We are a start-up whose first customers, university robotics labs, are waiting for a base to put their sensors on. We need a four-wheeled unmanned ground vehicle, driven by radio, 40 a year.

1. It carries 40 kg, with the load's centre up to 100 mm above its mounting surface.
2. Payloads bolt to M5 threads on a 25 mm grid, and draw 24 V, 5 A and a CAN bus from the vehicle.
3. It turns round in a corridor 1.2 m wide and passes a door 760 mm clear.
4. Without payload it weighs at most 65 kg, so that two people can lift it into a van.
5. It does 6 km/h on the level. Laden, it climbs and stands on 20 degree ramps up to 10 m long. It clears stones 60 mm high.
6. It runs two hours on a charge. One person changes the battery without tools.
7. It works outdoors in rain and dust (IP54), from 0 to 40 °C.
8. An emergency stop within a bystander's reach takes the drive off even if the computer hangs, and halts the vehicle within 1 m from full speed on the level.
9. One person can roll or tow a dead vehicle away on the level.
10. The antenna's tip stands at least 0.85 m above the ground, and survives being driven under a table.
11. Parts and labour come to about 7,000 euros a vehicle.
12. The first five must be in labs within four months, so nothing may wait for a mould or a die.
13. A small sheet-metal and machine shop builds it, with two fitters. Its plastics printer takes pieces up to 320 mm long.

---

**What the corridor and the ramp ask**

1. *Design mass.* I size for the limit of 65 kg plus 40 kg payload: 1,030 N in all, and about 300 N on each front wheel, as the payload sits forward of the middle.
2. *Skid steering.* Steered front wheels need an arc, which a 1.2 m corridor doesn't give. With the two sides driven against each other, the vehicle turns about its middle, and its tyres sweep a diagonal of √(706² + 686²) = 984 mm. The price is sideways scrub. At a grip of 0.9 it takes 0.9 x 1,030 x 0.185 / 0.568 x 0.168 = 51 N m a side. The ramp takes 1,030 x sin 20° x 0.168 / 2 = 30 N m, so turning sets the drive's peak.
3. *Wheelbase 370 mm.* This leaves 34 mm between 336 mm tyres. At 500 mm, turning would take 69 N m, more than the drive below gives.
4. *Pneumatic tyres as the only springs.* Sprung arms would cost joints and dampers, and move the axles under their chains. Without them a wheel can lift, so one wheel must bear its side's full torque.

**Two motors in a low hull**

5. *One motor a side, with a chain to the rear wheel.* Motor and reducer weigh 6.2 kg. Four sets would add about 10 kg net to an estimated 51 to 58, could so pass the mass limit, and cost two more of the dearest units. If the front wheel lifts, the 06B-1 chain pulls 58 / 0.035 = 1,660 N, against a breaking load of 8,900 N.
6. *Motors lengthwise, through worm reducers.* With brake and encoder a motor is 164 mm long, and only 130 mm lie between inner bearing and centre line, so it can't lie across. The hollow-shaft worm turns the drive by 90 degrees. Its worm lies below the axle, where the case tops out 4 mm under the hull's top edge; upside down it would stand 26 mm above.
7. *Ratio 25:1.* Lasting torque is 1.6 x 25 x 0.72 = 29 N m a side. From rest the worm passes about half: 4.8 x 25 x 0.51 = 61 N m, which the driver limits to 58. A ratio of 20 would give about 50, with nothing in hand for turning. Wheel speed is 3,000 / 25 = 120 rpm, or 7.6 km/h.
8. *Spring brakes on the motors.* Through the back-driven worm (61%, an estimate) 0.8 N m holds 0.8 x 25 / 0.61 = 33 N m a side, against the ramp's 30. That counts on a running worm. From rest it passes 51% forward, and so only 2 - 1 / 0.51 = 4% backward: it all but locks, and even at 40% the brakes would hold 0.8 x 25 / 0.4 = 50 N m. Shaking can free a worm, so the hold is to be tested. Stronger brakes are no way out, as they would also grip harder while it rolls: 45 N m would brake with 2 x 45 / 0.168 = 536 N, or 0.55 of the 968 N that press on the ramp, and at tan 29° = 0.55 it tips.
9. *Axles in their own bearings.* Two flange units with ball rows 78 mm apart carry each 25 mm axle, so the reducer carries no wheel load. Wheel load and scrub bend the axle by 54 N m at the hub's keyway: 43 MPa, or about twice that when a neighbouring wheel lifts. With a notch factor of 3 that makes 260 MPa, against a bending fatigue strength of about 500 for 42CrMo4. The reducer follows its axle, held by an arm with a rubber bush, which takes 58 / 0.102 = 570 N.

**A hull that squares itself**

10. *Bolted chain cases.* Each side is a box: a side panel and a bearing plate, both 3 mm, with two 20 x 40 profiles between. A welded tub would need a jig, and machining after welding. Here four cross rails, each with a screw and a dowel at either end, square the frame.
11. *Belly.* It drops to 69 mm above the floor to hold the motors, with a channel keel between them.
12. *Deck.* Ears on the side panels carry a rack of 30 x 30 profile. The deck is 4 mm 6061 with 8 x 14 M5 threads. With 392 N midway between its cross rails, 169 mm apart, its most slotted row sees 23 MPa.

**Wheels without a casting die**

13. *Split rims, spun from 3 mm 6061.* One mandrel serves all halves, and tyres change with ordinary spanners. I estimate 115 MPa in the discs at 1.4 bar, which makes 164 at 2 bar against a yield of 276. So the rims are aged to T6, and beads are seated at 2 bar at most. Sheet of 2.5 mm would save about 0.4 kg, but see 164 x (3 / 2.5)² = 236 MPa, which leaves too little in hand beside a person with a pump.

**Battery, stop and a dead vehicle**

14. *640 Wh pack.* At a rolling drag of 5%, level driving takes 51 N x 1.67 m/s = 86 W at the wheels, or about 140 W from the pack. Payload (120 W) and electronics (about 45 W) make it 305 W. The 5.5 kg pack slides on acetal guides behind a hatch with two turn latches; two thumb screws hold its tray. Its socket floats by 1.5 mm, so the plug finds it unaided.
15. *Two stop channels.* One contact of the button drops the contactor. The other makes the driver brake at 0.4 g at most, and 0.7 s later drops the spring brakes. Neither passes through the computer. The button stands on a printed post, with its top 602 mm above the floor, and still passes under a table. On the housing itself it would stand at 345 mm, where a bystander must stoop; 0.6 m is the least that is usual for stop buttons. A sideways push of 200 N bends the post's foot with 200 x 0.28 = 56 N m. That is only 6 MPa in its walls, but 640 N on each of two M4 inserts, so their hold is to be tested.
16. *Rolling it away.* Two pull knobs behind the hatch release the brakes. Switches then keep the vehicle from arming. A tow eye stands under the hatch.

**Weather, antenna and cables**

17. *Rear housing.* It is 426 mm wide, too long for the printer, so two halves are bonded; the longer measures 302 mm.
18. *Air.* Foam seals hatch, lid, front panel and housing covers. An 80 mm fan blows through filtered vents: an estimated 30 m³/h takes 10 W/K, so 100 W of heat means about 10 K.
19. *Mast.* It stands on a spring that bends 60 degrees, which lowers the tip from 963 to about 650 mm. To the right the stop post halts it at 40 degrees, with the tip still at 337 + 626 x cos 40° = 817 mm, so the vehicle must drive straight under a table, and not swing in sideways. Whether that will do must be asked of the buyer; if not, mast or post must move. The coaxial cable slides in a bush, with a loop below to pay out.
20. *Cables.* Drive power runs along the right of the battery and data along the left. Each kind of two-wire lead has its own plug series at the control board.

**Making, at 40 a year**

- Panels, plates, deck, hatch, trays: aluminium, laser-cut, bent where needed. Tow eye, pawls, vent grille: stainless, laser-cut.
- Rails, keel, mast tube: sawn from stock and drilled or milled.
- Axles, hubs, hub caps, spacers, seal bands, latch knobs: turned.
- Battery guides, rack end caps: milled.
- Control board: etched and placed.
- Rims: spun, aged, drilled.
- Housings, stop post, clamps, hoods, latch blocks, hangers: PA12, printed from powder.
- Gaskets: closed-cell foam, laser-cut.
- Bought: tyres, bearings, chains, sprockets, reducers, motors, driver, battery, computer, radio, fan, switches, hinges, antenna.

**Assembly and service**

1. Build each side on the bench: bearings, axles, chain, rails, panel, then gearmotor.
2. Join the sides with the cross rails.
3. Add guides, socket, belly, tow eye, front panel, electronics, battery and hatch.
4. Fit ledge, gasket, rear housing, lid, rack and deck.
5. Mount wheels, then mast.

Chains are tightened from outside, between the tyres. The lid slides forward under the rack. With motor and belly off, a reducer draws off inward.

**Check against the brief**

1. 40 kg: met at the deck, 23 MPa against a yield of 276, or 92 if only a quarter of its width bears. I estimate that the laden vehicle tips at 29 degrees.
2. M5 grid, 24 V, 5 A, CAN: met, but screws in the front and rear rows, and at both ends of the second row from the front, may go only 4 mm deep, as cross rails and brackets lie beneath or touch them.
3. Corridor and door: met, 984 and 686 mm.
4. 65 kg: to be weighed; I estimate 51 to 58 kg.
5. Speed: met by gearing, 7.6 km/h. Climbing the ramp: met, 34 N m with rolling drag against a peak of 58; it exceeds the lasting 29, but only for the 10 / 2.1 = 5 s that 10 m take at full speed, and the driver allows 10. Standing on it: to be tested before release, laden and shaken; the worms all but lock at rest, but if shaking frees them, only an estimated 33 N m stand against 30. If it slips, a parking brake that grips only at rest must be added. Stones: met, 69 mm less 300 / (0.14 x 2π√(168 x 118)) = 2.4 for tyre squash.
6. Two hours: to be tested; 640 / 305 = 2.1 h, less with much turning; if it misses two, the pack must grow. Battery change without tools: met, as I supply each spare pack strapped into a tray of its own; four screws hold the strap.
7. IP54 and 0 to 40 °C: to be tested.
8. Stop independent of the computer: met. Reach: open, as tyre squash takes about 2 of the button's 602 mm and leaves nothing over 0.6 m; the stop post must grow by 10 mm. Distance: to be tested; 2.1² / (2 x 3.9) = 0.57 m.
9. Rolling by one person: doubtful, as the worms are back-driven and all but lock at rest. At 4%, each 0.01 N m of drag in the motors takes 2 x 0.01 x 25 / 0.04 / 0.168 = 74 N to start. A coupling that frees each front axle from its reducer isn't in the model yet; it must be added, and rolling then tested.
10. Antenna: height met, 963 mm; table to be tested.
11. 7,000 euros: not costed; parts must be quoted and hours reckoned before release. Two drives instead of four, bolted sheet and one rim mandrel serve it.
12. No moulds or dies: met. Four months: depends on the bought units, whose delivery times must be confirmed.
13. Printer: met, 302 mm. Shop: to be asked whether it can spin and age the rims, and whether two fitters' hours suffice for 40 a year.

Weak spots, still open: laden turns on firm ground run above the lasting torque, so the driver limits them to 10 s in a minute. The reducers' rating at 58 N m must be confirmed by their supplier. If power fails on a descent, the spring brakes grip at once and could tip a laden vehicle, so the control board cuts speed to 0.5 m/s at 20 degrees. That isn't shown to be enough: if the slowing worms raise the brakes' grip to 50 N m, 2 x 50 / 0.168 / 968 = 0.61 exceeds 0.55. How far it then tilts must be worked out before release, and the speed lowered or the brakes dropped in stages if it tips. A stop at 0.4 g would lift its rear wheels there too, as (0.4 + 0.34) / 0.94 = 0.79 exceeds tan 29° = 0.55. So the control board lowers the driver's stop ramp with the slope, to 0.1 g at 20 degrees, which makes (0.1 + 0.34) / 0.94 = 0.47. From 0.5 m/s that takes 0.5 / 0.98 = 0.5 s, so the vehicle stands before the spring brakes drop.

design.py (build123d, millimetres) builds the pieces and their assembly, and ends with product, the parts list, where each made piece names the folder of its shop programs. Its other words: bodies: what moves as one, the first standing still; joins: how the copies of a body hold; joints: a tree, each at 0 in the pose drawn; stops: copies that meet at the end of a range; couples: gears, screws, belts and cables; rolls: how it runs on the floor; cables: drawn only; order: each copy with the way it comes from, and how far; show: about six seconds of the product at work; along: threaded on before the wire is fixed; carries: the load of its use; yearly: how many are made in a year; spec: the ratings, loads, sizes and flows of such a product; drives: what moves each axis; tools: tool points with their payload; unit: two parts of one bought reducer or screw. Part 1 of 5:

FILE: design.py
"""Four-wheel skid-steer ground vehicle. x forward, y to the left, z up; hull and housing pieces share the vehicle's datum."""
import math

from build123d import *


# ---- Axes
TYRE_R, TYRE_W, TREAD, TREAD_PITCHES = 168, 118, 7, 24
WHEELBASE, TRACK = 370, 568
AXLE_Z, AXLE_X, WHEEL_Y = TYRE_R, WHEELBASE / 2, TRACK / 2
RIGHT, LEFT = SIDES = (-1, 1)
RATIO, EFFICIENCY, MOTOR_NM, MOTOR_RPM = 25, 0.72, 1.6, 3000
START_EFFICIENCY, MOTOR_PEAK_NM = 0.51, 4.8  # from rest the worm passes only half, which leaves 61 N m a side
PAYLOAD_KG = 40  # with its centre up to 100 above the deck's middle, on slopes to 20 degrees (it tips at 29); empty, to 30
BRAKE_NM = 0.8  # 33 N m a side through the worm: 0.41 g laden, where the rear wheels lift at 0.56 g; it holds the laden vehicle on 24 degrees

# ---- Hull
PLATE, PANEL, SHEET, THIN = 4, 3, 2, 1.5  # stock thicknesses
HULL_REAR, HULL_FRONT, HULL_LOW, HULL_TOP, HULL_Y = -326, 316, 104, 232, 212
RAIL, RAIL_LIP, RAIL_CORE, RAIL_TAP = 20, 1.8, 4.2, 16  # 20 x 40 profile, slot 6
CASE_OUT = HULL_Y - PANEL  # the chain case lies between side panel and bearing plate
CASE_IN = CASE_OUT - 2 * RAIL
BAY_Y = CASE_IN - PANEL
CASE_X = (HULL_REAR + PANEL, HULL_FRONT - PANEL)  # inside the side panels' folded ends
SEAL_T, SEAL_GAP, CORNER_SEAL_T = 1.5, 1, 10  # closed-cell foam: flat gaskets free and squeezed, and the blocks on the rails' ends
LOW_RAIL_Z, TOP_RAIL_Z = HULL_LOW + RAIL / 2, HULL_TOP - RAIL / 2
SIDE_RAIL_X = (HULL_REAR + 10, HULL_FRONT - 10)
BEARING_PLATE_X = (CASE_X[0] + 0.5, CASE_X[1] - 0.5)
REAR_CROSS_X, MID_CROSS_X, FRONT_CROSS_X = HULL_REAR + RAIL, -110, HULL_FRONT - RAIL
LOW_TIES, TOP_TIES = (REAR_CROSS_X + RAIL / 2, MID_CROSS_X - RAIL / 2, FRONT_CROSS_X - RAIL / 2), (FRONT_CROSS_X - RAIL / 2,)
LOW_DOWELS, TOP_DOWELS = (REAR_CROSS_X - RAIL / 2, MID_CROSS_X + RAIL / 2, FRONT_CROSS_X + RAIL / 2), (FRONT_CROSS_X + RAIL / 2,)
DOWEL, DOWEL_L, DOWEL_HOLE = 5, 12, 5.1  # a dowel beside each tie screw clocks the cross rail and squares the frame
LOW_BOLTS, TOP_BOLTS = (-210, 40, 200), (-200, -80, 40, 200)
PLATE_BEND = 5
BELLY_Z, BELLY_SLOPE, BELLY_X, BELLY_BEND = 72, 35, (-105, 290), 4
BELLY_RUN = (HULL_LOW - BELLY_Z) / math.tan(math.radians(BELLY_SLOPE))
DUMP_X, DUMP, DUMP_TABS, DUMP_HOLES, DUMP_POST = 130, (185, 60, 30), (215, 30, 2), 200, 30  # the brake resistor stands on two posts over the keel, in the fan's stream
KEEL, KEEL_X, KEEL_STUD_X = 30, (-55, 240), (-40, DUMP_X, DUMP_X - DUMP_HOLES / 2, DUMP_X + DUMP_HOLES / 2)  # a channel between the motors halves the belly's span
DRAIN, DRAIN_X, DRAIN_Y = 4, (-45, 230), 150
COVER_SCREW_Y = (-140, 0, 140)
LID_Y, LID_Z, LID_SCREW_X, LID_SCREW_Y = 186, HULL_TOP + SEAL_GAP, (-85, 35, 155, 275), 60
LID_TOP, FRONT_FACE = LID_Z + THIN, HULL_FRONT + SEAL_GAP + THIN
LEDGE_X, LEDGE_W, APRON_SCREW_X = -100, 30, (-190, -115)  # lid and housing floor meet on a ledge; the lid slides out forward under the rack
FRONT_PANEL_Y = 196
EARS, EAR_TOP, EAR_RAKE = ((-152, -42), (170, 280)), 311, 25  # the side panels carry the rack on these
EAR_SCREW_X = (-131, -63, 230, 262)  # a spanner reaches them behind the tyres
TOW_W, TOW_TIP, TOW_RIM, TOW_NOSE, TOW_ANGLE, TOW_SCREW_Y = 76, 21.5, 6, 14, 58, 22

# ---- Rack and deck
BAR, BAR_LIP, BAR_CORE, BAR_TAP = 30, 2.2, 6.8, 16  # 30 x 30 profile, slot 8
RACK_TOP, RACK_X, RACK_CROSS_X = 318, (-203, 310), (-34, 165, 295)
RACK_Y, RACK_Z = CASE_OUT - BAR / 2, RACK_TOP - BAR / 2
BRACKET, BRACKET_WALL, BRACKET_HOLE, CORNER_CAP, CORNER_ROUND = 38, 4, 21, 7, 3
CORNER_SEAT, CORNER_PEG = (15, 4), (7.6, 4, 2)
DECK_X, DECK_L, DECK_W, DECK_CORNER = 71, 218, 406, 26
DECK_GRID, DECK_HOLES, DECK_GRIP = 25, (8, 14), (15, 4)  # M5 grid with grip slots between
DECK_SLOT_X, DECK_SLOT = 51, (30, 6.6)
DECK_PORT, DECK_PORT_Y, DECK_BAND_SLOT_X = (18, 10), 5 * DECK_GRID, 62  # three wider openings across the deck, and a long slot in its plain middle band

# ---- Wheels
CROWN_R, BEAD_R, MOULD_SEAM = 118, 74.6, (2, 4)  # across the tread; the bead is drawn as moulded, 2% under its seat
LUGS = ((0, 4.5, ((-9, -8), (5, -10), (11, -3), (8, 7), (-5, 8), (-10, 1))),  # centre and middle rows: degrees round and across the tyre, outline
        (7.5, 12.5, ((-7, -8), (6, -10), (10, -1), (6, 9), (-5, 8), (-9, 1))))
SHOULDER_LUG, SIDE_RIB = ((156, 26), (164, 28), (159, 42), (150.5, 51), (142, 55), (140, 51), (151, 41)), ((152, 40), (153, 46), (146, 53), (133, 58.6), (132, 55), (145, 48))  # (r, z)
RIM_T, RIM_BEND, RIM_BORE = 3, 3.5, 38.3
SEAT_R, FLANGE_R, BEAD_W, RIM_W = 76.2, 91.5, 76, 96  # 6 inch bead seat
WELL_R, WELL_H, SEAT_H = 62.5, 6, 24.5
RIM_BOLT_R, STUD_R, STUDS, RIM_HOLE = 51, 32, 4, 8.5
VALVE_HOLE, VALVE_BASE, VALVE_L, SEAL_D, SEAL_CORD = 11.3, 18, 25, 124, 4  # TR412 snap-in valve
BAND_BORE, BAND_D, BAND_W = 2 * (WELL_R + RIM_T), 134, 15  # a band shuts the V between the rim's halves to a groove, which squeezes the O-ring by 19%
BAND_LAND, BAND_FLARE = 7, 0.7  # its bore flares to both edges, to lead O-ring and rim in
HUB_NOSE, HUB_BARREL, HUB_FLANGE, HUB_FLANGE_T, HUB_END = 38, 40, 84, 8, 318
HUB_CAP_D, HUB_CAP_T, HUB_CAP_TOP, HUB_CAP_RIM = 35, 5, 23, 2

# ---- Axles, bearings and chains, all
AXLE_D, AXLE_FIT, COLLAR_D, AXLE_TAP = 25, 0.02, 31, 22  # g6 seats
AXLE_DRILL, AXLE_BORE = 100, (16, 48)  # the tap holes run deep and the rear axle's idle end is bored, to save weight
KEY_W, KEY_H, KEY_DEEP, KEYWAY_TOP = 8, 7, 4, 15.8  # DIN 6885 A
UNIT_L, UNIT_W, UNIT_BOLTS, UNIT_FLANGE, UNIT_H = 130, 68, 99, 14, 27  # UCFL 205 flange unit
UNIT_MID, UNIT_SEAT, UNIT_OUTER_W, UNIT_RING, UNIT_RING_Z, UNIT_BALLS = 16, 52, 17, 33.7, (1.7, 35.8), (39, 8)
PITCH, TEETH, LINKS, ROLLER, LINK_H = 9.525, 23, 102, 6.35, 8.26  # 06B-1 chain
SPROCKET_OD, SPROCKET_T, SPROCKET_HUB, SPROCKET_L = 73.7, 5.3, 50, 25
PITCH_R = PITCH / 2 / math.sin(math.pi / TEETH)
COLLAR_Y = (CASE_OUT - 1, HULL_Y + UNIT_RING_Z[0])
SPROCKET_Y = COLLAR_Y[0] - SPROCKET_L
CHAIN_Y = SPROCKET_Y + SPROCKET_T / 2
SPACER_L, HUB_START = SPROCKET_Y - BAY_Y + UNIT_RING_Z[0], HULL_Y + UNIT_RING_Z[1]
AXLE_END, FRONT_AXLE_START, REAR_AXLE_START = HUB_END - 2, 60, 128  # a reducer slides off inward once its motor and the belly are off
HUB_KEY, SPROCKET_KEY, REDUCER_KEY = (274, 40), (SPROCKET_Y + 11, 20), (96, 50)  # middle and length
SPACER_BORE = AXLE_D + 0.2
IDLER_TEETH, IDLER_OD, IDLER_HUB, IDLER_RING, IDLER_SPACER_D, IDLER_SPACERS = 13, 43, (27, 7), (8, 12.5, 9), 18, (12, 19)
IDLER_R = PITCH / 2 / math.sin(math.pi / IDLER_TEETH)
IDLER_TRAVEL = (-8, 12)  # down for axles 1.9 too far apart, up for wear; a whole pitch of chain in all
IDLER_SLOT, IDLER_BOLT_L, SLIDE_DISC = 8.5, 65, 54  # a DIN 603 M8 carriage bolt, set from outside, between the tyres
OIL_Z, OIL_HOLE = 205.5, 8  # the upper run is oiled and felt through a plugged hole beside it
CHAIN_COVER_AT, CHAIN_COVER, CHAIN_WINDOW, CHAIN_COVER_HOLES = (-73, 171), (90, 78), (60, 66), 76  # to open the chain's connecting link

# ---- Reducers and motors, all
WORM_DROP, REDUCER_FACE, REDUCER_SHAFT, REDUCER_PCD, REDUCER_REACH = 50, 42.5, 92, 85, 80  # size 50
DRIVE_Y = BAY_Y - UNIT_RING_Z[1] - REDUCER_SHAFT / 2  # a hub cap and its screw draw the hollow shaft against the inner bearing
MOTOR, MOTOR_L, MOTOR_PILOT, MOTOR_PCD, MOTOR_SHAFT, MOTOR_FLANGE = 80, 115, 70, 90, 14, 8
BRAKE_D, BRAKE_L, ENCODER_D, ENCODER_L, PLUG_RISE, PHASE_SOCKET = 56, 29, 54, 20, 12, (-110, -78)
MOTOR_X, MOTOR_Z = AXLE_X - REDUCER_REACH, AXLE_Z - WORM_DROP
MOTOR_TAIL = MOTOR_X - MOTOR_L - BRAKE_L - ENCODER_L
ARM_R, ARM_BORE, ARM_STEP, ARM_REACH, ARM_EYE = 41, 48, 75, 102, 19
BUSH, BUSH_SLEEVE, BUSH_COLLAR = (10, 22, 16), 15, 26  # the arm's eye floats on rubber, so the reducer follows its axle
LEVER_LEAN, LEVER_PIVOT, LEVER_R, LEVER_D = 33, 20, 54, 6  # the brake's hand release
LEVER_SWITCH = (6.4, 20, 10.2)  # the lever holds a microswitch shut while it is home
RELEASE_X, RELEASE_Y, RELEASE_Z = -280, DRIVE_Y + LEVER_R * math.sin(math.radians(LEVER_LEAN)), round(MOTOR_Z + LEVER_R * math.cos(math.radians(LEVER_LEAN)))
RELEASE_STROKE, RELEASE_OUT, RELEASE_FOOT, RELEASE_H, RELEASE_STUD = 10, 32, 22, 28, 14  # the hatch shuts over pulled knobs, and leaves the tow eye clear

# ---- Cooling, all
FAN, FAN_T, FAN_FLANGE, FAN_HOLES, FAN_BORE, FAN_HUB, FAN_BLADES = 80, 25, 4, 71.5, 76.4, 35, 7
FILTER, FILTER_T, FILTER_FLANGE, FILTER_WINDOW, MAT_T = 86, 12, 3, 64, 5
OUTLET_AT, OUTLET, OUTLET_WINDOW, OUTLET_HOLES, OUTLET_CURB = (85, 0), (80, 130, 22), (52, 102), (66, 116), 8  # under the deck

# ---- Battery drawer and electronics, all
GUIDE_X, GUIDE_Y, GUIDE_H, GUIDE_SCREW_Y, DRAWER_X = (-306, -90), (118, 140), 10, 133, (-316, -90)
GROOVE_Z, GROOVE_H, GROOVE_DEEP = 3.5, 2.5, 7
FUNNEL_L, FUNNEL_FLARE, FUNNEL_NOSE = 16, 2.5, 1.5  # the groove's lower lip ramps down to a stout 45 degree nose, which lifts the tray off the sill, and its upper lip flares
LANDING, DRAWER_EAR, DRAWER_SCREW_X = 19, 17, REAR_CROSS_X - RAIL / 2  # a thumb screw clamps each of the tray's ears to its guide's flat end
THUMB_HEAD, THUMB_COLLAR, THUMB_L = (20, 4), (10, 7.5), 10  # DIN 464 M5
GUIDE_Z = HULL_LOW + RAIL
DRAWER_Z, DRAWER_Y, DRAWER_TAB = GUIDE_Z + GROOVE_Z, GUIDE_Y[0] + GROOVE_DEEP - 0.5, (70, 16)
PACK_PLAY, PAD, PAD_GAP, PAD_Y = 0.5, (24, 40), 3.5, 68  # soft foam pads on the hatch, squeezed by 30%, back the pack up
PACK_X, PACK_Y, PACK_H, PACK_PLUG = (DRAWER_X[0] + SHEET + 2 * PACK_PLAY, DRAWER_X[1] - SHEET), 96, 82, 20
PACK_Z = DRAWER_Z + SHEET
STRAP_PAD, STRAP_PAD_T, STRAP_PAD_Y, STRAP_SQUEEZE = (56, 12), 5, 86, 1  # through two pads of solid rubber the strap clamps the pack to the tray with 400 N, or 7 g
STRAP_Z = PACK_Z + PACK_H + STRAP_PAD_T - STRAP_SQUEEZE
STRAP_X, STRAP_W, STRAP_FOOT_Y, STRAP_SCREW_Y = -203, 60, 116, 109
SOCKET_Z, SOCKET_NOSE, SOCKET_SCREW_Y, SOCKET_L, SOCKET_DEEP, SOCKET_FLANGE = 162, (32, 16), 30, 25, 15, 4
SOCKET_FLOAT, SOCKET_LEAD, SOCKET_BUSH, SOCKET_COLLAR, SOCKET_END_PLAY = 1.5, 1.5, 6.5, (14, 1), 0.2  # it floats on two bushes and follows the plug, whose nose lines it up before the pins meet
POLE_Y, POLE_D, POLE_STUD, PIN_TIP = 11, 6, 20, 5
CHARGE_PIN_Z, CHARGE_PIN_D, CHARGE_PIN_END, CHARGE_FUSE_Y, FUSE_SINK = 4, 3, 31, 48, 9
SOCKET_X = MID_CROSS_X + RAIL + PLATE
MOUNT, MOUNT_X, MOUNT_Z = 15, (22, 98), 200  # rubber mounts
TRAY_X, TRAY_Z, TRAY_TOP, TRAY_Y = (-20, 118), 164, 210, BAY_Y - MOUNT
TRAY_FLOOR = TRAY_Z + SHEET
DRIVER_AT, DRIVER, DRIVER_HOLES = (74, 0), (76, 116, 26), (60, 100)
COMPUTER_AT, COMPUTER, COMPUTER_HOLES = (60, 103), (96, 66, 24), (80, 50)
BOARD_AT, BOARD, STANDOFF = (49, -103), (130, 80, 1.6), 8
BOARD_HOLES = [(x, y) for x in (-60, 0, 60) for y in (-35, 35)]
HANGER_X, HANGER_Z, HANGER_W, HANGER_WALL, HANGER_Y, HANGER_TROUGH = -160, 207, 10, 2.5, (98, 134), (193, 229)
BOARD_Z = TRAY_Z + STANDOFF
BOARD_PLUGS = {"supply": (-52, 0), "stop A": (-52, -13), "contactor": (-52, -25), "right brake": (-52, 13), "left brake": (-52, 24), "payload": (-36, -32), "right lamp": (-18, -33),
               "stop B": (12, -33), "fan": (46, -33), "left lamp": (-44, 33), "radio": (-33, 33), "driver": (-17, 33), "computer": (14, 33),
               "right release": (-60, 11), "left release": (-60, 20)}

# ---- Hatch
HATCH_Y, HATCH_Z, HATCH_GAP, HATCH_NOTCH = 197, (106, 233), 3.5, (-92, 35, 228)
HATCH_IN = HULL_REAR - HATCH_GAP
HATCH_OUT = HATCH_IN - PANEL
HINGE_Y, HINGE_L, HINGE_LEAF, HINGE_T, HINGE_K, HINGE_PIN, HINGE_HOLE, HINGE_PITCH = 102, 75, 25, 1.5, 7, 3.8, 20, 28
PIN_X, PIN_Z, HATCH_OPEN = HATCH_OUT - HINGE_K / 2, HULL_LOW - HINGE_K / 2, 105
GASKET_T, GASKET_Y, GASKET_Z, GASKET_W = 5, 194, (106.5, 227), 5  # gasket and pads take 10 kPa at 30%, which is 17 N on each pawl
BUFFER_Y, BUFFER_Z, BUFFER_HOLES = 107, 165, (134, 88)
STAY_X, STAY_Y, STAY_Z, STAY_LOOP, EYELET = -304, 150, 210, (-320, -296, 126), (4.3, 10, 2)  # two cords carry the open hatch
LATCH_Y, LATCH_Z, LATCH_BLOCK, BLOCK_HOLES, BLOCK_SCREW_DROP = 128, 249, (46, 28), 34, 8
KNOB_D, KNOB_T, KNOB_NECK, KNOB_NECK_L, KNOB_DISH = 27, 7, 16, 9, (10, 2)
KNOB_SEAT, KNOB_FLATS, KNOB_SEAT_L, SPINDLE_D, SPINDLE_L, SPINDLE_THREAD = 12, 9, 2.8, 8, 30, 14
PAWL_R, PAWL_REACH, PAWL_TIP, PAWL_WEB, PAWL_EYE = 12, 22, 6, 3, (14.5, 5)
PAWL_LAND, PAWL_RAMP, PAWL_SKEW = 1.1, 8, 45  # a slanted ramp on its back draws the hatch in over 40 degrees of turn

# ---- Rear housing
HOUSING_X, HOUSING_Y, HOUSING_Z, WALL, SEAM_Y = (-322, -212), 213, (224.5, 287), 3, -89
FACE, ROOF, FLOOR_Z = HOUSING_X[0], HOUSING_Z[1], LID_TOP
FLOOR_X, FLOOR_Y = (SIDE_RAIL_X[0], HOUSING_X[1] + 2), HOUSING_Y - WALL - 1  # an apron runs on from here to the lid
SILL_Z = (220, 227)
PILLAR_X, PILLAR_Y = (-299, -251), CASE_OUT - RAIL / 2
FLOOR_BOSSES = ((-221, -135), (-310, -99), (-221, -20), (-221, 85), (-310, 99))
GROMMETS, GROMMET_HOLE, GROMMET_BORE = ((-240, -113), (-238, 145)), 35, 28
ACCESS_HOLE, ACCESS_Z = 40, 258.5  # plugged holes in the front wall take a socket spanner to the studs of isolator and contactor
REBATE = 3.5  # gaskets lie in rebates under cover and cowl
COVER_AT, COVER, COVER_HOLES, COVER_OPENING = (-266, 7), (100, 118), (84, 98), (70, 100)
ROOF_SLOTS, ROOF_DIMPLE = ((-268, 97), (-241, 78), (-285, -200)), (-219, 60)  # blind, so that rain stays out
STOP_X, STOP_Y, STOP_TOP, STOP_HOLES = HOUSING_X, (-140, SEAM_Y), 575, (38, 38)
POST_X, POST_FOOT, POST_FLANGE, POST_HOLES = (-292.5, -241.5), 315, 8, (64, 36)  # the post stands on a turret, whose ends run on from the housing's front and rear walls
STOP_AT = (sum(STOP_X) / 2, sum(STOP_Y) / 2)
STOP_HOLE, STOP_HEAD, STOP_HEAD_H, STOP_RISE, STOP_COLLAR, STOP_COLLAR_H, STOP_TRAVEL, STOP_DEEP = 22.3, 40, 11, 27, 33, 8, 4, 47
STOP_NOTCH = (3.2, 24.1)  # key notch of IEC 60947-5-1
COWL_AT, COWL, COWL_SIDE, COWL_H, COWL_HOLES, COWL_FOOT, COWL_RIM = (-265, -163.5), (56, 46), 8, 18, (44, 30), 4, 2.5
HOOD_Y, HOOD_W, HOOD_Z, HOOD_T, HOOD_SCREW_Z, HOOD_HOLES, HOOD_PAD = 133, 60, (276, 301), 6, 282, 38, 11
LAMP_Z, LAMP_SLOT, LAMP_BODY, LAMP_LEAD = 294.5, (46, 7), (50, 9, 4), 10
ISOLATOR_AT, ISOLATOR_D, ISOLATOR_BEZEL, ISOLATOR_KNOB, ISOLATOR_OUT, ISOLATOR_PCD = (-57, 256), 36, 56, 44, 25, 48
ISOLATOR_DEEP, ISOLATOR_STUDS = 36, 20
PORT_AT, PORT_WINDOW, PORT_HOLES = (5, 255), (45, 32), (57, 25)
CHARGE_AT, CHARGE, CHARGE_HOLES, CHARGE_TAIL = (71, 255), (42, 34, 15), (32, 24), 18
VENT_AT, VENT, VENT_RISE, VENT_HOLES, VENT_PITCH, GRILLE_T = (184, 254), (52, 38), 6, 44, 4.5, 1
VENT_WINDOW = (VENT_HOLES - 11, VENT[1] - 8)  # a filter mat fills it
FUSE_AT, FUSE, FUSE_HOLES, FUSE_STUDS = (-238, -2), (22, 68, 33), 52, 36  # main and logic fuse lie under the cover
LOGIC_FUSE_AT, BLADE_FUSE, BLADE_FUSE_HOLES = (-266, -6), (14, 26, 20), 14
PRECHARGE_FUSE_AT = (-276, -133)  # beside the contactor's load stud, under the stop post
CONTACTOR, CONTACTOR_CAN, CONTACTOR_HOLES, CONTACTOR_STUDS = (40, 42, 43), (34, 62), 28, 21
COWL_BORE = CONTACTOR_CAN[0] + 4
RADIO_AT, RADIO, RADIO_HOLES, SMA_Y, SMA_Z = (-272, 78), (56, 90, 20), 70, 39, 266  # its antenna jack lies under the cover

# ---- Mast, heights above the floor
MAST_AT, MAST_D, MAST_WALL, MAST_Z, MAST_WINDOW = (-285, 147), 22, 2, (388, 437), (415, 18, 10)
FOOT_X, FOOT_Y, FOOT_TOP, FOOT_ROUND = (FACE, -255), (105, 175), HOOD_Z[1], 22
FOOT_HOLES, COAX_OFF = ((-306, 165), (-306, 120), (-264, 147)), 21
COAX_D, COAX_HOLE, COAX_BORE = 5, 10, 7  # RG-58, whose SMA plug passes the holes
COAX_LOOP_Y, COAX_LOOP_Z = 179, (240, 271)  # a loop in the housing pays out 40, and the mast's full bend takes 17
SPRING_D, SPRING_TOP, SPRING_COILS, SPRING_WIRE, MAST_BEND = 24, 373, 15, 4, 60
SPRING_STUD, SPRING_SEAT, SPRING_PLUG = 28, 2, 12
CLAMP_D, CLAMP_H, UPPER_CLAMP_Z, CLAMP_SCREW, CLAMP_LUG, CLAMP_TURN = 33, 30, 422, 16, 16, 125
JACK_D, ANTENNA_Z, RADOME_D, RADOME_Z, ANTENNA_TIP = 16, 456, 20, 546, 963  # N connector, 5/8-24

# ---- Payload lead, parked across the open bay
LEAD_X, LEAD_Z, LEAD_GLAND_Y, LEAD_BEND, LEAD_SLEEVE_Y, PLUG_D = -134, 269, -143, 25, (100, 188), 24
HOLSTER, HOLSTER_T, HOLSTER_HOLES = (36, 34), 12, (26, 24)
GRIP_D, GRIP_CORD, GRIP_GROOVE, GRIP_Z = 23.5, 2, 27.6, 7.5  # an O-ring, squeezed by 10%, grips the plug with about 25 N

# ---- Standard parts: d: (head across, head high) or (across flats, high)
CLEAR = {3: 3.4, 4: 4.5, 5: 5.5, 6: 6.6, 8: 9, 10: 11}
COARSE = {3: 0.5, 4: 0.7, 5: 0.8, 6: 1, 8: 1.25, 10: 1.5}
CAP_HEADS = {3: (5.5, 3), 4: (7, 4), 5: (8.5, 5), 6: (10, 6), 8: (13, 8)}
BUTTON_HEADS = {3: (5.7, 1.65), 4: (7.6, 2.2), 5: (9.5, 2.75), 6: (10.5, 3.3), 8: (14, 4.4)}
HEX_HEADS = {6: (10, 4), 8: (13, 5.3), 10: (16, 6.4)}
LOCK_NUTS = {3: (5.5, 2.4, 4), 4: (7, 3.2, 5), 5: (8, 4.7, 6.2), 6: (10, 5.2, 7), 8: (13, 6.8, 9.2), 10: (16, 8.4, 11.4)}
WASHERS = {5: (5.3, 10, 1), 6: (6.4, 12, 1.6), 8: (8.4, 16, 1.6), 10: (10.5, 20, 2)}
INSERTS = {3: 5, 4: 6}
CLINCH_NUTS = {4: (5.4, 7.9), 5: (6.4, 8.7)}  # hole, outside
STANDOFF_HOLE = 4.2

UP, DOWN, AHEAD, BACK = (0, 0, 1), (0, 0, -1), (1, 0, 0), (-1, 0, 0)
ON, BELOW = (Align.CENTER, Align.CENTER, Align.MIN), (Align.CENTER, Align.CENTER, Align.MAX)
CUT = Mode.SUBTRACT


# ==== Places. A fastener's place has its z pointing out of the work; the same lists give the holes.
def out(side):
    return (0, side, 0)


def place(point, z=UP, x=None):
    return Location(Plane(origin=point, z_dir=z, x_dir=x or ((0, 1, 0) if z[0] else AHEAD)))


def sunk(places, depth):
    return [p * Pos(0, 0, -depth) for p in places]


def behind(places, depth):
    return [p * Pos(0, 0, -depth) * Rot(180, 0, 0) for p in places]


def within(frames, places):
    return [f * p for f in frames for p in places]


def corners(centre, size):
    return [(centre[0] + i * size[0] / 2, centre[1] + j * size[1] / 2) for i in (-1, 1) for j in (-1, 1)]


def span(centre, size):
    return (centre - size / 2, centre + size / 2)


def circle_of(radius, count, start, z):
    return [Rot(0, 0, start + k * 360 / count) * Pos(radius, 0, z) for k in range(count)]


def towards(turn):
    """A direction in the side view, so many degrees up from ahead."""
    return (math.cos(math.radians(turn)), 0, math.sin(math.radians(turn)))


def plate_studs(points):
    """Clinch studs that are pressed into the bearing plates from the chain cases, and point into the bay."""
    return [place((x, side * CASE_IN, z), out(-side)) for side in SIDES for x, z in points]


def chain_runs(angle):
    """In pitches: top run, wrap of one sprocket, half the lower run, wrap of the idler, when the idler lifts the lower run by this angle."""
    a = math.radians(angle)
    rise = (AXLE_X - (PITCH_R + IDLER_R) * math.sin(a)) / math.cos(a)
    return WHEELBASE / PITCH, TEETH * (180 + angle) / 360, rise / PITCH, IDLER_TEETH * angle / 180


def chain_slack(angle):
    top, wrap, rise, over = chain_runs(angle)
    return abs(top + 2 * wrap + 2 * rise + over - LINKS)


IDLER_ANGLE = min((k / 100 for k in range(2000)), key=chain_slack)
IDLER_Z = AXLE_Z + chain_runs(IDLER_ANGLE)[2] * PITCH * math.sin(math.radians(IDLER_ANGLE)) - (PITCH_R + IDLER_R) * math.cos(math.radians(IDLER_ANGLE))
TOOTH = 360 / TEETH
FRONT_TURN, REAR_TURN = 90 - TOOTH, 90 + (-WHEELBASE / PITCH % 1 - TEETH // 2) * TOOTH  # keys and valves stand where the chain holds the sprockets
IDLER_TURN = 90 + IDLER_ANGLE - (-sum(chain_runs(IDLER_ANGLE)[:3]) % 1) * 360 / IDLER_TEETH
WHEELS = [("right rear", RIGHT, -AXLE_X, REAR_TURN), ("right front", RIGHT, AXLE_X, FRONT_TURN), ("left rear", LEFT, -AXLE_X, REAR_TURN), ("left front", LEFT, AXLE_X, FRONT_TURN)]
KEY_WAYS = [towards(turn) for *_, turn in WHEELS]
AXLES = [place((x, 0, AXLE_Z), out(side), way) for (_, side, x, _), way in zip(WHEELS, KEY_WAYS)]  # z is the distance from the vehicle's middle
REAR_AXLES, FRONT_AXLES = AXLES[0::2], AXLES[1::2]
RIMS = within(AXLES, [Pos(0, 0, WHEEL_Y)])
RIM_BOLTS, STUD_HOLES = circle_of(RIM_BOLT_R, 3, 60, RIM_T), circle_of(STUD_R, STUDS, 45, RIM_T)
VALVE_LEAN = math.degrees(math.atan2(SEAT_R - RIM_T - WELL_R, SEAT_H - WELL_H))
VALVE = Pos((WELL_R + SEAT_R - RIM_T) / 2, 0, RIM_T + (WELL_H + SEAT_H) / 2) * Rot(0, VALVE_LEAN - 90, 0)
INNER_UNITS = [place((x, side * BAY_Y, AXLE_Z), out(-side), (side, 0, 0)) for _, side, x, _ in WHEELS]
OUTER_UNITS = [place((x, side * HULL_Y, AXLE_Z), out(side), (-side, 0, 0)) for _, side, x, _ in WHEELS]
UNITS = INNER_UNITS + OUTER_UNITS
UNIT_HOLES = [Pos(k * UNIT_BOLTS / 2, 0, UNIT_FLANGE) for k in (-1, 1)]
UNIT_STUDS = [(x, AXLE_Z) for axle_x in (-AXLE_X, AXLE_X) for x in span(axle_x, UNIT_BOLTS)]
IDLERS = [place((0, side * CASE_IN, IDLER_Z), out(side)) for side in SIDES]
IDLER_WHEELS = [place((0, side * (CASE_IN + IDLER_SPACERS[0] + IDLER_RING[2] / 2), IDLER_Z), out(side), towards(IDLER_TURN)) for side in SIDES]
OIL_PLUGS = [place((0, side * HULL_Y, OIL_Z), out(side)) for side in SIDES]
CHAIN_COVERS = [place((CHAIN_COVER_AT[0], side * BAY_Y, CHAIN_COVER_AT[1]), out(-side)) for side in SIDES]
CHAIN_COVER_NUTS = [Pos(x, 0, THIN) for x in span(0, CHAIN_COVER_HOLES)]
ARM_STUD = (AXLE_X + ARM_REACH, AXLE_Z)
SMALL_STUDS = [*[(x, CHAIN_COVER_AT[1]) for x in span(CHAIN_COVER_AT[0], CHAIN_COVER_HOLES)], (STAY_X, STAY_Z), *[(RELEASE_X + RELEASE_STUD, z) for z in span(RELEASE_Z, RELEASE_H / 2)]]
PLATE_DRILLS = {10: [*UNIT_STUDS, ARM_STUD], 4: SMALL_STUDS, DOWEL_HOLE: [*[(x, LOW_RAIL_Z) for x in LOW_DOWELS], *[(x, TOP_RAIL_Z) for x in TOP_DOWELS]]}
REDUCERS = [Pos(AXLE_X, side * DRIVE_Y, AXLE_Z) for side in SIDES]
ARMS = [Pos(AXLE_X, 0, AXLE_Z) * Rot(90 - 90 * side, 0, 0) for side in SIDES]
ARM_BOLTS = within([place((0, DRIVE_Y + REDUCER_FACE, 0), out(LEFT))], circle_of(REDUCER_PCD / 2, 4, 45, PLATE))
ARM_EYE_Y = BAY_Y - (BUSH[2] + PLATE) / 2
BUSHES = sunk(plate_studs([ARM_STUD]), -PANEL)
AXLE_ENDS = behind(within(FRONT_AXLES, [Pos(0, 0, DRIVE_Y)]), REDUCER_SHAFT / 2)
MOTORS = [place((MOTOR_X, side * DRIVE_Y, MOTOR_Z), AHEAD, out(-side)) for side in SIDES]
MOTOR_TAILS = [place(p.position, AHEAD, UP) for p in MOTORS]  # brake and encoder, with their sockets on top
MOTOR_SCREWS = behind(circle_of(MOTOR_PCD / 2, 4, 45, 0), MOTOR_FLANGE)
LEVER_SEATS = [Rot(0, 0, -side * LEVER_LEAN) * Pos(LEVER_PIVOT, 0, -MOTOR_L - BRAKE_L / 2) for side in SIDES]
LEVERS = [tail * seat for tail, seat in zip(MOTOR_TAILS, LEVER_SEATS)]
RELEASES = [place((RELEASE_X, side * RELEASE_Y, RELEASE_Z), BACK, out(side)) for side in SIDES]
RELEASE_NUTS = [place((BAY_Y - RELEASE_Y - SHEET, y, -RELEASE_STUD), BACK) for y in span(0, RELEASE_H / 2)]
FAN_AT, FILTER_AT = place((FRONT_FACE - THIN - FAN_T, 0, AXLE_Z), AHEAD), place((FRONT_FACE, 0, AXLE_Z), AHEAD)
FAN_SCREWS = [Pos(x, y, FILTER_FLANGE) for x, y in corners((0, 0), (FAN_HOLES, FAN_HOLES))]
OUTLET_SCREWS = [place((x, y, LID_Z), DOWN) for x, y in corners(OUTLET_AT, OUTLET_HOLES)]


def side_holes(lows, tops, sides=SIDES):
    return [place((x, side * HULL_Y, z), out(side)) for side in sides for xs, z in ((lows, LOW_RAIL_Z), (tops, TOP_RAIL_Z)) for x in xs]


TIE_SCREWS, CASE_BOLTS = side_holes(LOW_TIES, TOP_TIES), side_holes(LOW_BOLTS, TOP_BOLTS)
CROSS_RAILS = [place((x, 0, z), UP, out(side)) for x, z, side in (
    (REAR_CROSS_X, LOW_RAIL_Z, RIGHT), (MID_CROSS_X, LOW_RAIL_Z, LEFT), (FRONT_CROSS_X, LOW_RAIL_Z, LEFT), (FRONT_CROSS_X, TOP_RAIL_Z, LEFT))]
KEEL_STUDS, KEEL_HOLES = [[Pos(x, 0, z) for x in KEEL_STUD_X] for z in (BELLY_Z - PANEL, SHEET)]
DUMP_POSTS, DUMP_AT = sunk(KEEL_STUDS[2:], -PANEL - SHEET), Pos(DUMP_X, 0, BELLY_Z + SHEET + DUMP_POST)
DUMP_SCREWS = [Pos(x, 0, DUMP_TABS[2]) for x in span(0, DUMP_HOLES)]
BELLY_SCREWS = [place((x, y, HULL_LOW - PANEL), DOWN, out(LEFT)) for x in (REAR_CROSS_X + RAIL / 2, MID_CROSS_X - RAIL / 2, FRONT_CROSS_X + RAIL / 2) for y in COVER_SCREW_Y]
TOW_SCREWS = [place((REAR_CROSS_X - RAIL / 2, side * TOW_SCREW_Y, HULL_LOW - PANEL - PLATE), DOWN, out(LEFT)) for side in SIDES]
FRONT_SCREWS = [place((FRONT_FACE, y, z), AHEAD) for z in (LOW_RAIL_Z, TOP_RAIL_Z) for y in COVER_SCREW_Y]
APRON_SCREWS, LID_SCREWS = [[Pos(x, side * (CASE_IN + RAIL / 2), LID_TOP) for side in SIDES for x in row] for row in (APRON_SCREW_X, LID_SCREW_X)]
LID_FRONT_SCREWS = [place((FRONT_CROSS_X + RAIL / 2, side * LID_SCREW_Y, LID_TOP), UP, out(LEFT)) for side in SIDES]
LEDGE_SCREWS = [Pos(x, y, LID_TOP) for x, y in corners((LEDGE_X, 0), (LEDGE_W / 2, 2 * LID_SCREW_Y))]  # two in the floor, two in the lid
EAR_SCREWS = [place((x, side * HULL_Y, RACK_Z), out(side)) for side in SIDES for x in EAR_SCREW_X]
BRACKETS = [place((x - BAR / 2, side * (RACK_Y - BAR / 2), RACK_Z), (0, 0, side), BACK) for x in RACK_CROSS_X for side in SIDES]
BRACKET_SCREWS = [place((BRACKET_HOLE, BRACKET_WALL, 0), out(LEFT)), place((BRACKET_WALL, BRACKET_HOLE, 0), AHEAD)]
CORNER_CAPS = [place((RACK_X[1], side * RACK_Y, RACK_Z), AHEAD) for side in SIDES]
DECK = Pos(DECK_X, 0, RACK_TOP)
DECK_SCREWS = [Pos(0, side * RACK_Y, PLATE) for side in SIDES]
GUIDES = [place((sum(GUIDE_X) / 2, side * GUIDE_Y[0], GUIDE_Z), UP, (side, 0, 0)) for side in SIDES]
GUIDE_SCREW_X = MID_CROSS_X + RAIL / 2 - sum(GUIDE_X) / 2
GUIDE_SCREWS = [Pos(k * GUIDE_SCREW_X, GUIDE_SCREW_Y - GUIDE_Y[0], GUIDE_H) * Rot(0, 0, 90) for k in (-1, 1)]
LANDING_HOLES = [Pos(k * (DRAWER_SCREW_X - sum(GUIDE_X) / 2), GUIDE_SCREW_Y - GUIDE_Y[0], GROOVE_Z) for k in (-1, 1)]  # one guide serves either side
DRAWER_SCREWS = [place((DRAWER_SCREW_X, side * GUIDE_SCREW_Y, PACK_Z), UP, out(LEFT)) for side in SIDES]
STRAP_SCREWS = [Pos(STRAP_X + k * STRAP_W / 4, side * STRAP_SCREW_Y, PACK_Z + SHEET) for side in SIDES for k in (-1, 1)]
SOCKET_PLATE_SCREWS = [place((SOCKET_X, side * SOCKET_SCREW_Y, LOW_RAIL_Z), AHEAD) for side in SIDES]
SOCKET = place((SOCKET_X, 0, SOCKET_Z), AHEAD)
SOCKET_BUSHES = [Pos(side * SOCKET_SCREW_Y, 0, 0) for side in SIDES]
SOCKET_SCREWS = sunk(SOCKET_BUSHES, -SOCKET_FLANGE - SOCKET_END_PLAY - SOCKET_COLLAR[1])
HANGERS = [place((HANGER_X, side * BAY_Y, HANGER_Z), out(side), (-side, 0, 0)) for side in SIDES]
POLES = [Pos(side * POLE_Y, 0, 0) for side in SIDES]
CHARGE_PINS = [Pos(0, k * CHARGE_PIN_Z, 0) for k in (-1, 1)]
CHARGE_FUSE_AT = place((SOCKET_X, CHARGE_FUSE_Y, SOCKET_Z), AHEAD)
CHARGE_FUSE_SCREWS = [place((SOCKET_X - PLATE, CHARGE_FUSE_Y, z), BACK) for z in span(SOCKET_Z, BLADE_FUSE_HOLES)]
MOUNTS = [place((x, side * BAY_Y, MOUNT_Z), out(-side)) for side in SIDES for x in MOUNT_X]
MODULE_SCREWS = [place((x, y, TRAY_Z), DOWN) for x, y in corners(DRIVER_AT, DRIVER_HOLES) + corners(COMPUTER_AT, COMPUTER_HOLES)]
STANDOFFS = [Pos(*BOARD_AT, TRAY_Z) * Pos(x, y) for x, y in BOARD_HOLES]
HINGES = [place((PIN_X, side * HINGE_Y, PIN_Z), out(LEFT)) for side in SIDES]
HINGE_HOLES = [side * HINGE_Y + k * HINGE_PITCH for side in SIDES for k in (-1, 0, 1)]
FIXED_LEAF_SCREWS = [place((PIN_X + HINGE_HOLE, y, HULL_LOW - HINGE_T), DOWN, out(LEFT)) for y in HINGE_HOLES]
HATCH_LEAF_SCREWS = [place((HATCH_OUT - HINGE_T, y, PIN_Z + HINGE_HOLE), BACK) for y in HINGE_HOLES]
BUFFERS = [place((HATCH_IN, side * BUFFER_Y, BUFFER_Z), AHEAD, out(-side)) for side in SIDES]
BUFFER_SCREWS = [Pos(x, y, PANEL) for x, y in corners((0, 0), BUFFER_HOLES)]
PADS = [place((PACK_X[0] - PAD_GAP, side * PAD_Y, BUFFER_Z), AHEAD) for side in SIDES]
STRAP_PADS = [place((STRAP_X, side * STRAP_PAD_Y, STRAP_Z), DOWN) for side in SIDES]
HULL_EYELETS = [place((STAY_X, side * BAY_Y, STAY_Z), out(-side)) for side in SIDES]
HATCH_EYELETS = [place((HATCH_IN, side * STAY_Y, STAY_Z), AHEAD) for side in SIDES]
LATCHES = [place((HATCH_OUT - PANEL, side * LATCH_Y, LATCH_Z), BACK, DOWN) for side in SIDES]
LATCH_GRIP = FACE + WALL - HATCH_OUT + PANEL
BLOCK_T = FACE - HATCH_OUT
LATCH_BLOCKS = sunk(LATCHES, PANEL + BLOCK_T)
BLOCK_INSERTS = [Pos(BLOCK_SCREW_DROP, y, 0) for y in span(0, BLOCK_HOLES)]
HOUSING_SCREWS = [Pos(x, side * PILLAR_Y, ROOF - CAP_HEADS[5][1]) for side in SIDES for x in PILLAR_X]
PILLAR_FEET = [Pos(x, side * PILLAR_Y, FLOOR_Z) for side in SIDES for x in PILLAR_X]
FLOOR_SCREWS = [place((x, y, LID_Z), DOWN) for x, y in FLOOR_BOSSES]
FUSE_FEET, BLADE_FUSE_FEET, RADIO_FEET = [[(0, y) for y in span(0, apart)] for apart in (FUSE_HOLES, BLADE_FUSE_HOLES, RADIO_HOLES)]
CONTACTOR_FEET = [(x, CONTACTOR_HOLES / 2) for x in span(0, CONTACTOR_HOLES)]
GEAR_SCREWS = [place((at[0] + x, at[1] + y, LID_Z), DOWN) for at, feet in (
    (FUSE_AT, FUSE_FEET), (LOGIC_FUSE_AT, BLADE_FUSE_FEET), (COWL_AT, CONTACTOR_FEET), (RADIO_AT, RADIO_FEET), (PRECHARGE_FUSE_AT, [foot[::-1] for foot in BLADE_FUSE_FEET])) for x, y in feet]
COVER_SCREWS = [Pos(x, y, ROOF + SHEET) for x, y in corners(COVER_AT, COVER_HOLES)]
STOP_SCREWS = [Pos(x, y, STOP_TOP) for x, y in corners(STOP_AT, STOP_HOLES)]
POST_SCREWS = [Pos(x, y, POST_FOOT + POST_FLANGE) for x, y in corners(STOP_AT, POST_HOLES)]
COWL_SCREWS = [Pos(x, y, ROOF + COWL_FOOT) for x, y in corners(COWL_AT, COWL_HOLES)]
FOOT_SCREWS = [Pos(x, y, FOOT_TOP - CAP_HEADS[4][1]) for x, y in FOOT_HOLES]
ACCESS_PLUGS = [place((HOUSING_X[1], y, ACCESS_Z), AHEAD) for y in (COWL_AT[1], ISOLATOR_AT[0])]


def on_face(y, z, proud=0):
    """A place on the housing's rear face; seen from behind, its x points right and its y up."""
    return place((FACE - proud, y, z), BACK, out(RIGHT))


HOODS = [on_face(side * HOOD_Y, LAMP_Z) for side in SIDES]
HOOD_SCREWS = [Pos(k * HOOD_HOLES / 2, HOOD_SCREW_Z - LAMP_Z, HOOD_T - CAP_HEADS[3][1]) for k in (-1, 1)]
PORT_SCREWS = [on_face(y, z) for y, z in corners(PORT_AT, PORT_HOLES)]
CHARGE_SCREWS = [Pos(x, y, CHARGE[2] - CAP_HEADS[3][1]) for x, y in corners((0, 0), CHARGE_HOLES)[::3]]
ISOLATOR_SCREWS = [Rot(0, 0, turn) * Pos(ISOLATOR_PCD / 2, 0, 2) for turn in (30, 150, 210, 330)]
VENT_SCREWS = [on_face(VENT_AT[0] + k * VENT_HOLES / 2, VENT_AT[1], VENT_RISE + GRILLE_T) for k in (-1, 1)]
CLAMPS = [Pos(*MAST_AT, z) * Rot(0, 0, CLAMP_TURN) for z in (SPRING_TOP, UPPER_CLAMP_Z)]
CLAMP_BOLT = place((CLAMP_SCREW, CLAMP_LUG / 2 - CAP_HEADS[3][1], CLAMP_H / 2), out(LEFT))
HOLSTER_AT = place((LEAD_X, CASE_OUT, LEAD_Z), out(RIGHT))

HOLSTER_SCREWS = [Pos(x, y, 0) * Rot(180, 0, 0) * Pos(0, 0, PANEL) for x, y in corners((0, 0), HOLSTER_HOLES)[::3]]
HUB_TAPS, SOCKET_TAPS = sunk(STUD_HOLES, RIM_T), within([SOCKET], SOCKET_BUSHES)
AXLE_TAPS, LEDGE_TAPS = [Pos(0, 0, AXLE_END), place((0, 0, FRONT_AXLE_START), DOWN)], sunk(LEDGE_SCREWS, LID_TOP - HULL_TOP)
DECK_TAPS = [Pos(0, 0, PLATE) * p for p in GridLocations(DECK_GRID, DECK_GRID, *DECK_HOLES)]
CROSS_RAIL_TAPS, CROSS_RAIL_DOWELS = [[place((end * BAY_Y, k * RAIL / 2, 0), (end, 0, 0)) for end in (-1, 1)] for k in (1, -1)]
SIDE_RAILS = [Pos(0, side * (CASE_IN + RAIL), 0) for side in SIDES]
STOP, MAST, COAX_ENTRY = Pos(*STOP_AT, STOP_TOP), Pos(*MAST_AT, 0), Pos(MAST_AT[0], MAST_AT[1] - COAX_OFF, FOOT_TOP)
CHARGE_SOCKET, ISOLATOR = on_face(*CHARGE_AT), on_face(*ISOLATOR_AT)


# ==== Features
def block(x, y, z, mode=Mode.ADD):
    with Locations((sum(x) / 2, sum(y) / 2, sum(z) / 2)):
        Box(abs(x[1] - x[0]), abs(y[1] - y[0]), abs(z[1] - z[0]), mode=mode)


def bosses(places, d, depth, mode=Mode.ADD):
    with Locations(*places):
        Cylinder(d / 2, depth, align=BELOW, mode=mode)


def holes(places, d, depth):
    bosses(places, d, depth, CUT)


def insert_seats(places, d):
    """Bosses for heat-set inserts, whose mouths lie at the places."""
    bosses(places, 2 * d + 3, INSERTS[d] + 2)
    holes(places, d + 1, INSERTS[d] + 2)


def turned(*points):
    """Half a section (r, z), to revolve about z."""
    with BuildSketch(Plane.XZ) as half:
        Polygon(*points, align=None)
    return half.sketch


def folded(plane, points, thickness, radius):
    """The section of bent sheet, along the middle of its thickness."""
    with BuildSketch(plane) as strip:
        with BuildLine():
            FilletPolyline(*points, radius=radius + thickness / 2)
        trace(line_width=thickness)
    return strip.sketch


def flat(size, thickness, corner, plane=Plane.XY):
    with BuildSketch(plane) as outline:
        RectangleRounded(*size, corner)
    extrude(outline.sketch, amount=thickness)


def frame(outside, inside, thickness, corner):
    with BuildSketch() as outline:
        RectangleRounded(*outside, corner)
        RectangleRounded(*inside, corner, mode=CUT)
    extrude(outline.sketch, amount=thickness)


def hexagon(across, z, height, mode=Mode.ADD):
    with BuildSketch(Plane.XY.offset(z)) as outline:
        RegularPolygon(across / 2, 6, major_radius=False)
    extrude(outline.sketch, amount=height, mode=mode)


# ==== Standard parts
def shank(d, length):
    tip = min(0.12 * d, 0.6)
    return [(0, -length), (d / 2 - tip, -length), (d / 2, tip - length), (d / 2, 0)]


def make_cap_screw(d, length):
    across, high = CAP_HEADS[d]
    with BuildPart() as screw:
        revolve(turned(*shank(d, length), (across / 2, 0), (across / 2, 0.9 * high), (0.45 * across, high), (0, high)), Axis.Z)
        hexagon(0.8 * d, 0.45 * high, high, CUT)
    return screw.part


def make_button_screw(d, length):
    across, high = BUTTON_HEADS[d]
    with BuildPart() as screw:
        revolve(turned(*shank(d, length), (across / 2, 0), (across / 2, 0.15 * high), (0.45 * across, 0.4 * high), (0.22 * across, high), (0, high)), Axis.Z)
        hexagon(0.6 * d, 0.3 * high, high, CUT)
    return screw.part


def make_hex_bolt(d, length):
    across, high = HEX_HEADS[d]
    with BuildPart() as bolt:
        hexagon(across, 0, high)
        revolve(turned((0, 0), (0.6 * across, 0), (0.6 * across, high - 1), (across / 2 - 0.1, high), (0, high)), Axis.Z, mode=Mode.INTERSECT)
        revolve(turned(*shank(d, length), (0, 0)), Axis.Z)
    return bolt.part


def make_countersunk_screw(d, length):
    with BuildPart() as screw:
        revolve(turned(*shank(d, length)[:3], (d / 2, -0.62 * d), (1.12 * d, 0), (0, 0)), Axis.Z)
        hexagon(0.6 * d, -0.4 * d, d, CUT)
    return screw.part


def make_set_screw(d, length):
    with BuildPart() as screw:
        revolve(turned(*shank(d, length), (0, 0)), Axis.Z)
        hexagon(d / 2, -0.4 * d, d, CUT)
    return screw.part


def make_thumb_screw():
    (head, disc), (collar, high) = THUMB_HEAD, THUMB_COLLAR
    with BuildPart() as screw:
        revolve(turned(*shank(5, THUMB_L), (collar / 2, 0), (collar / 2, high), (head / 2, high), (head / 2, high + disc), (0, high + disc)), Axis.Z)
        with Locations((0, 0, high)):
            with PolarLocations(head / 2, 24):
                Box(0.8, 0.8, disc, rotation=(0, 0, 45), align=ON, mode=CUT)  # knurl
    return screw.part


def make_resistor_post():
    with BuildPart() as post:
        hexagon(8, 0, DUMP_POST)
        Hole(2.5)
    return post.part


def make_lock_nut(d):
    across, body, high = LOCK_NUTS[d]
    with BuildPart() as nut:
        hexagon(across, 0, body)
        with Locations((0, 0, body)):
            Cone(0.47 * across, 0.4 * across, high - body, align=ON)
        Hole(d / 2)
    return nut.part


def make_ring(bore, outside, thickness):
    with BuildPart() as ring:
        Cylinder(outside / 2, thickness, align=ON)
        Hole(bore / 2)
    return ring.part


def make_insert(d):
    with BuildPart() as insert:
        Cylinder((d + 1) / 2, INSERTS[d], align=BELOW)
        Hole(d / 2)
    return insert.part


def with_washer(fastener, d):
    """A screw or nut whose washer is captive; z = 0 lies under the washer."""
    _, outside, thickness = WASHERS[d]
    with BuildPart() as both:
        add(make_ring(d, outside, thickness))
        add(Pos(0, 0, thickness) * fastener)
    return both.part


def make_o_ring(bore, cord):
    with BuildPart() as ring:
        Torus((bore + cord) / 2, cord / 2)
    return ring.part


def make_clinch_nut(d):
    neck, body = [size / 2 for size in CLINCH_NUTS[d]]
    with BuildPart() as nut:
        revolve(turned((d / 2, -0.9), (neck, -0.9), (neck, 0), (body, 0), (body, 2), (d / 2, 2)), Axis.Z)
    return nut.part


def make_clinch_stud(d, length):
    with BuildPart() as stud:
        revolve(turned(*[(r, -z) for r, z in shank(d, length)], (0, 0)), Axis.Z)
    return stud.part


def make_dowel():
    with BuildPart() as dowel:
        Cylinder(DOWEL / 2, DOWEL_L, align=ON)
        chamfer(dowel.edges().filter_by(GeomType.CIRCLE), 0.5)
    return dowel.part


def make_carriage_bolt():
    with BuildPart() as bolt:
        revolve(turned(*shank(8, IDLER_BOLT_L), (10, 0), (10, 1), (7, 3.2), (3, 4.5), (0, 4.5)), Axis.Z)
        Box(8, 8, 5, align=BELOW)
    return bolt.part


def make_thin_nut():
    with BuildPart() as nut:
        hexagon(16, 0, 5)
        Hole(5)
    return nut.part


def make_hammer_nut(d, length, width, thickness, bevel, rib, room):
    """Its spring leaf presses on the floor of the slot, which lies so far under the lips, and keeps it where it is set."""
    with BuildPart() as nut:
        Box(width, length, thickness, align=BELOW)
        chamfer(nut.edges().group_by(Axis.Z)[0].filter_by(Axis.X), bevel)
        Box(width, width, rib, align=ON)
        with BuildSketch(Plane.XZ):
            Polygon((width / 2, -1.4), (width + 2, -room), (width + 2, 0.4 - room), (width / 2, -1), align=None)
        extrude(amount=width / 4, both=True)
        Hole(d / 2)
    return nut.part


def make_key(length):
    with BuildPart() as key:
        with BuildSketch():
            SlotOverall(length, KEY_W)
        extrude(amount=KEY_H)
    return key.part


def key_place(middle):
    return place((AXLE_D / 2 - KEY_DEEP, 0, middle), AHEAD, UP)


def make_grommet():
    bore, neck, lip = GROMMET_BORE / 2, GROMMET_HOLE / 2, GROMMET_HOLE / 2 + 2.5
    with BuildPart() as grommet:
        revolve(turned((bore, 2), (lip, 2), (lip, 0), (neck, 0), (neck, -THIN), (lip, -THIN), (lip - 1.5, -THIN - 2), (bore, -THIN - 2)), Axis.Z)
    return grommet.part


def make_blanking_plug(hole, lip):
    """For a 3 mm wall."""
    r = hole / 2
    with BuildPart() as plug:
        revolve(turned((0, 1.5), (r + lip, 1.5), (r + lip, 0), (r, 0), (r, -WALL), (r + 0.8, -WALL), (r - 0.5, -WALL - 2), (r - 2, -WALL - 2), (r - 2, 0), (0, 0)), Axis.Z)
    return plug.part


def make_rubber_mount():
    with BuildPart() as mount:
        revolve(turned(*shank(4, 10), (MOUNT / 2, 0), (MOUNT / 2, MOUNT), (2, MOUNT), (2, MOUNT - 5), (0, MOUNT - 5)), Axis.Z)
    return mount.part


# ==== Wheels
def make_tyre():
    crown, side, lip, step = TYRE_R - TREAD, TYRE_W / 2, FLANGE_R + 0.5, 360 / TREAD_PITCHES
    with BuildPart() as pitch:  # the lugs of one pitch, on one half of the tread
        for turn, lean, outline in LUGS:
            with BuildSketch(Plane(Rot(0, 0, turn) * Pos(crown - CROWN_R, 0, 0) * Rot(0, -lean, 0) * place((CROWN_R - 2, 0, 0), AHEAD))):
                Polygon(*outline, align=None)
            extrude(amount=TREAD + 1.5)
        with BuildSketch(Plane.XZ):
            Polygon(*SHOULDER_LUG, align=None)
        extrude(amount=7.5, both=True)
        for turn in span(step / 2, 2.8):
            with BuildSketch(Plane.XZ.rotated((0, 0, turn))):
                Polygon(*SIDE_RIB, align=None)
            extrude(amount=1.7, both=True)
    with BuildPart() as tyre:
        with BuildSketch(Plane.XZ.rotated((0, 0, step / 4))):
            with BuildLine():
                edge = (crown - CROWN_R + math.sqrt(CROWN_R ** 2 - 40 ** 2), 40)
                ThreePointArc((edge[0], -40), (crown, 0), edge)
                ThreePointArc((146, -38), (crown - 7, 0), (146, 38))
                walls = [ThreePointArc((136, s * (side - 3)), (118, s * side), (lip, s * (RIM_W / 2 - 2))) for s in (-1, 1)]
                for s in (-1, 1):
                    ThreePointArc((edge[0], s * 40), (147, s * 50), (136, s * (side - 3)))
                    Polyline((lip, s * (RIM_W / 2 - 2)), (lip, s * BEAD_W / 2), (SEAT_R + RIM_BEND, s * BEAD_W / 2), (BEAD_R, s * (BEAD_W / 2 - RIM_BEND - 1)),
                             (BEAD_R, s * 26), (SEAT_R + 5, s * 26), (95, s * 32), (97, s * 42))
                    ThreePointArc((97, s * 42), (122, s * 54), (146, s * 38))
            make_face()
            with Locations((crown, 0)):
                Rectangle(2 * MOULD_SEAM[1], MOULD_SEAM[0])
            with Locations(*[wall @ 0.75 for wall in walls]):
                Circle(1)  # the fitting line round each sidewall
        revolve(axis=Axis.Z)
        with PolarLocations(0, TREAD_PITCHES):
            add([half * lug for half in (Rot(0, 0, 0), Rot(0, 0, step / 2) * Rot(180, 0, 0)) for lug in pitch.solids()])
    return tyre.part


def rim_section():
    """Disc, well, bead seat, flange and lip, along the middle of the sheet."""
    half, kink = RIM_T / 2, RIM_T / 2 * math.tan(math.radians(VALVE_LEAN / 2))
    return [(RIM_BORE / 2, half), (WELL_R + half, half), (WELL_R + half, RIM_T + WELL_H - kink), (SEAT_R - half, RIM_T + SEAT_H - kink),
            (SEAT_R - half, BEAD_W / 2 + half), (FLANGE_R - half, BEAD_W / 2 + half), (FLANGE_R - half, RIM_W / 2)]


def make_inner_rim():
    with BuildPart() as rim:
        revolve(folded(Plane.XZ, rim_section(), RIM_T, RIM_BEND), Axis.Z)
        holes(RIM_BOLTS + STUD_HOLES, RIM_HOLE, RIM_T)
    return rim.part


def make_outer_rim():
    with BuildPart() as rim:
        add(make_inner_rim())
        holes(sunk([VALVE], -1), VALVE_HOLE, RIM_T + 2)
    return rim.part


def band_section():
    """(r, z) along the bore, from edge to edge."""
    bore, mouth = BAND_BORE / 2, BAND_BORE / 2 + BAND_FLARE
    return [(mouth, BAND_W / 2), (bore, BAND_LAND / 2), (bore, -BAND_LAND / 2), (mouth, -BAND_W / 2)]


def make_seal_band():
    with BuildPart() as band:
        revolve(turned(*band_section(), (BAND_D / 2, -BAND_W / 2), (BAND_D / 2, BAND_W / 2)), Axis.Z)
    return band.part


def make_valve():
    neck, base = VALVE_HOLE / 2, VALVE_BASE / 2
    with BuildPart() as valve:
        revolve(turned((0, -RIM_T - 5), (base - 1.5, -RIM_T - 5), (base, -RIM_T - 3), (base, -RIM_T), (neck, -RIM_T), (neck, 0.3), (7.5, 0.6), (7.5, 3), (4.2, 12), (3.8, 15), (4.8, 15),
                       (4.5, VALVE_L), (0, VALVE_L)), Axis.Z)
    return valve.part
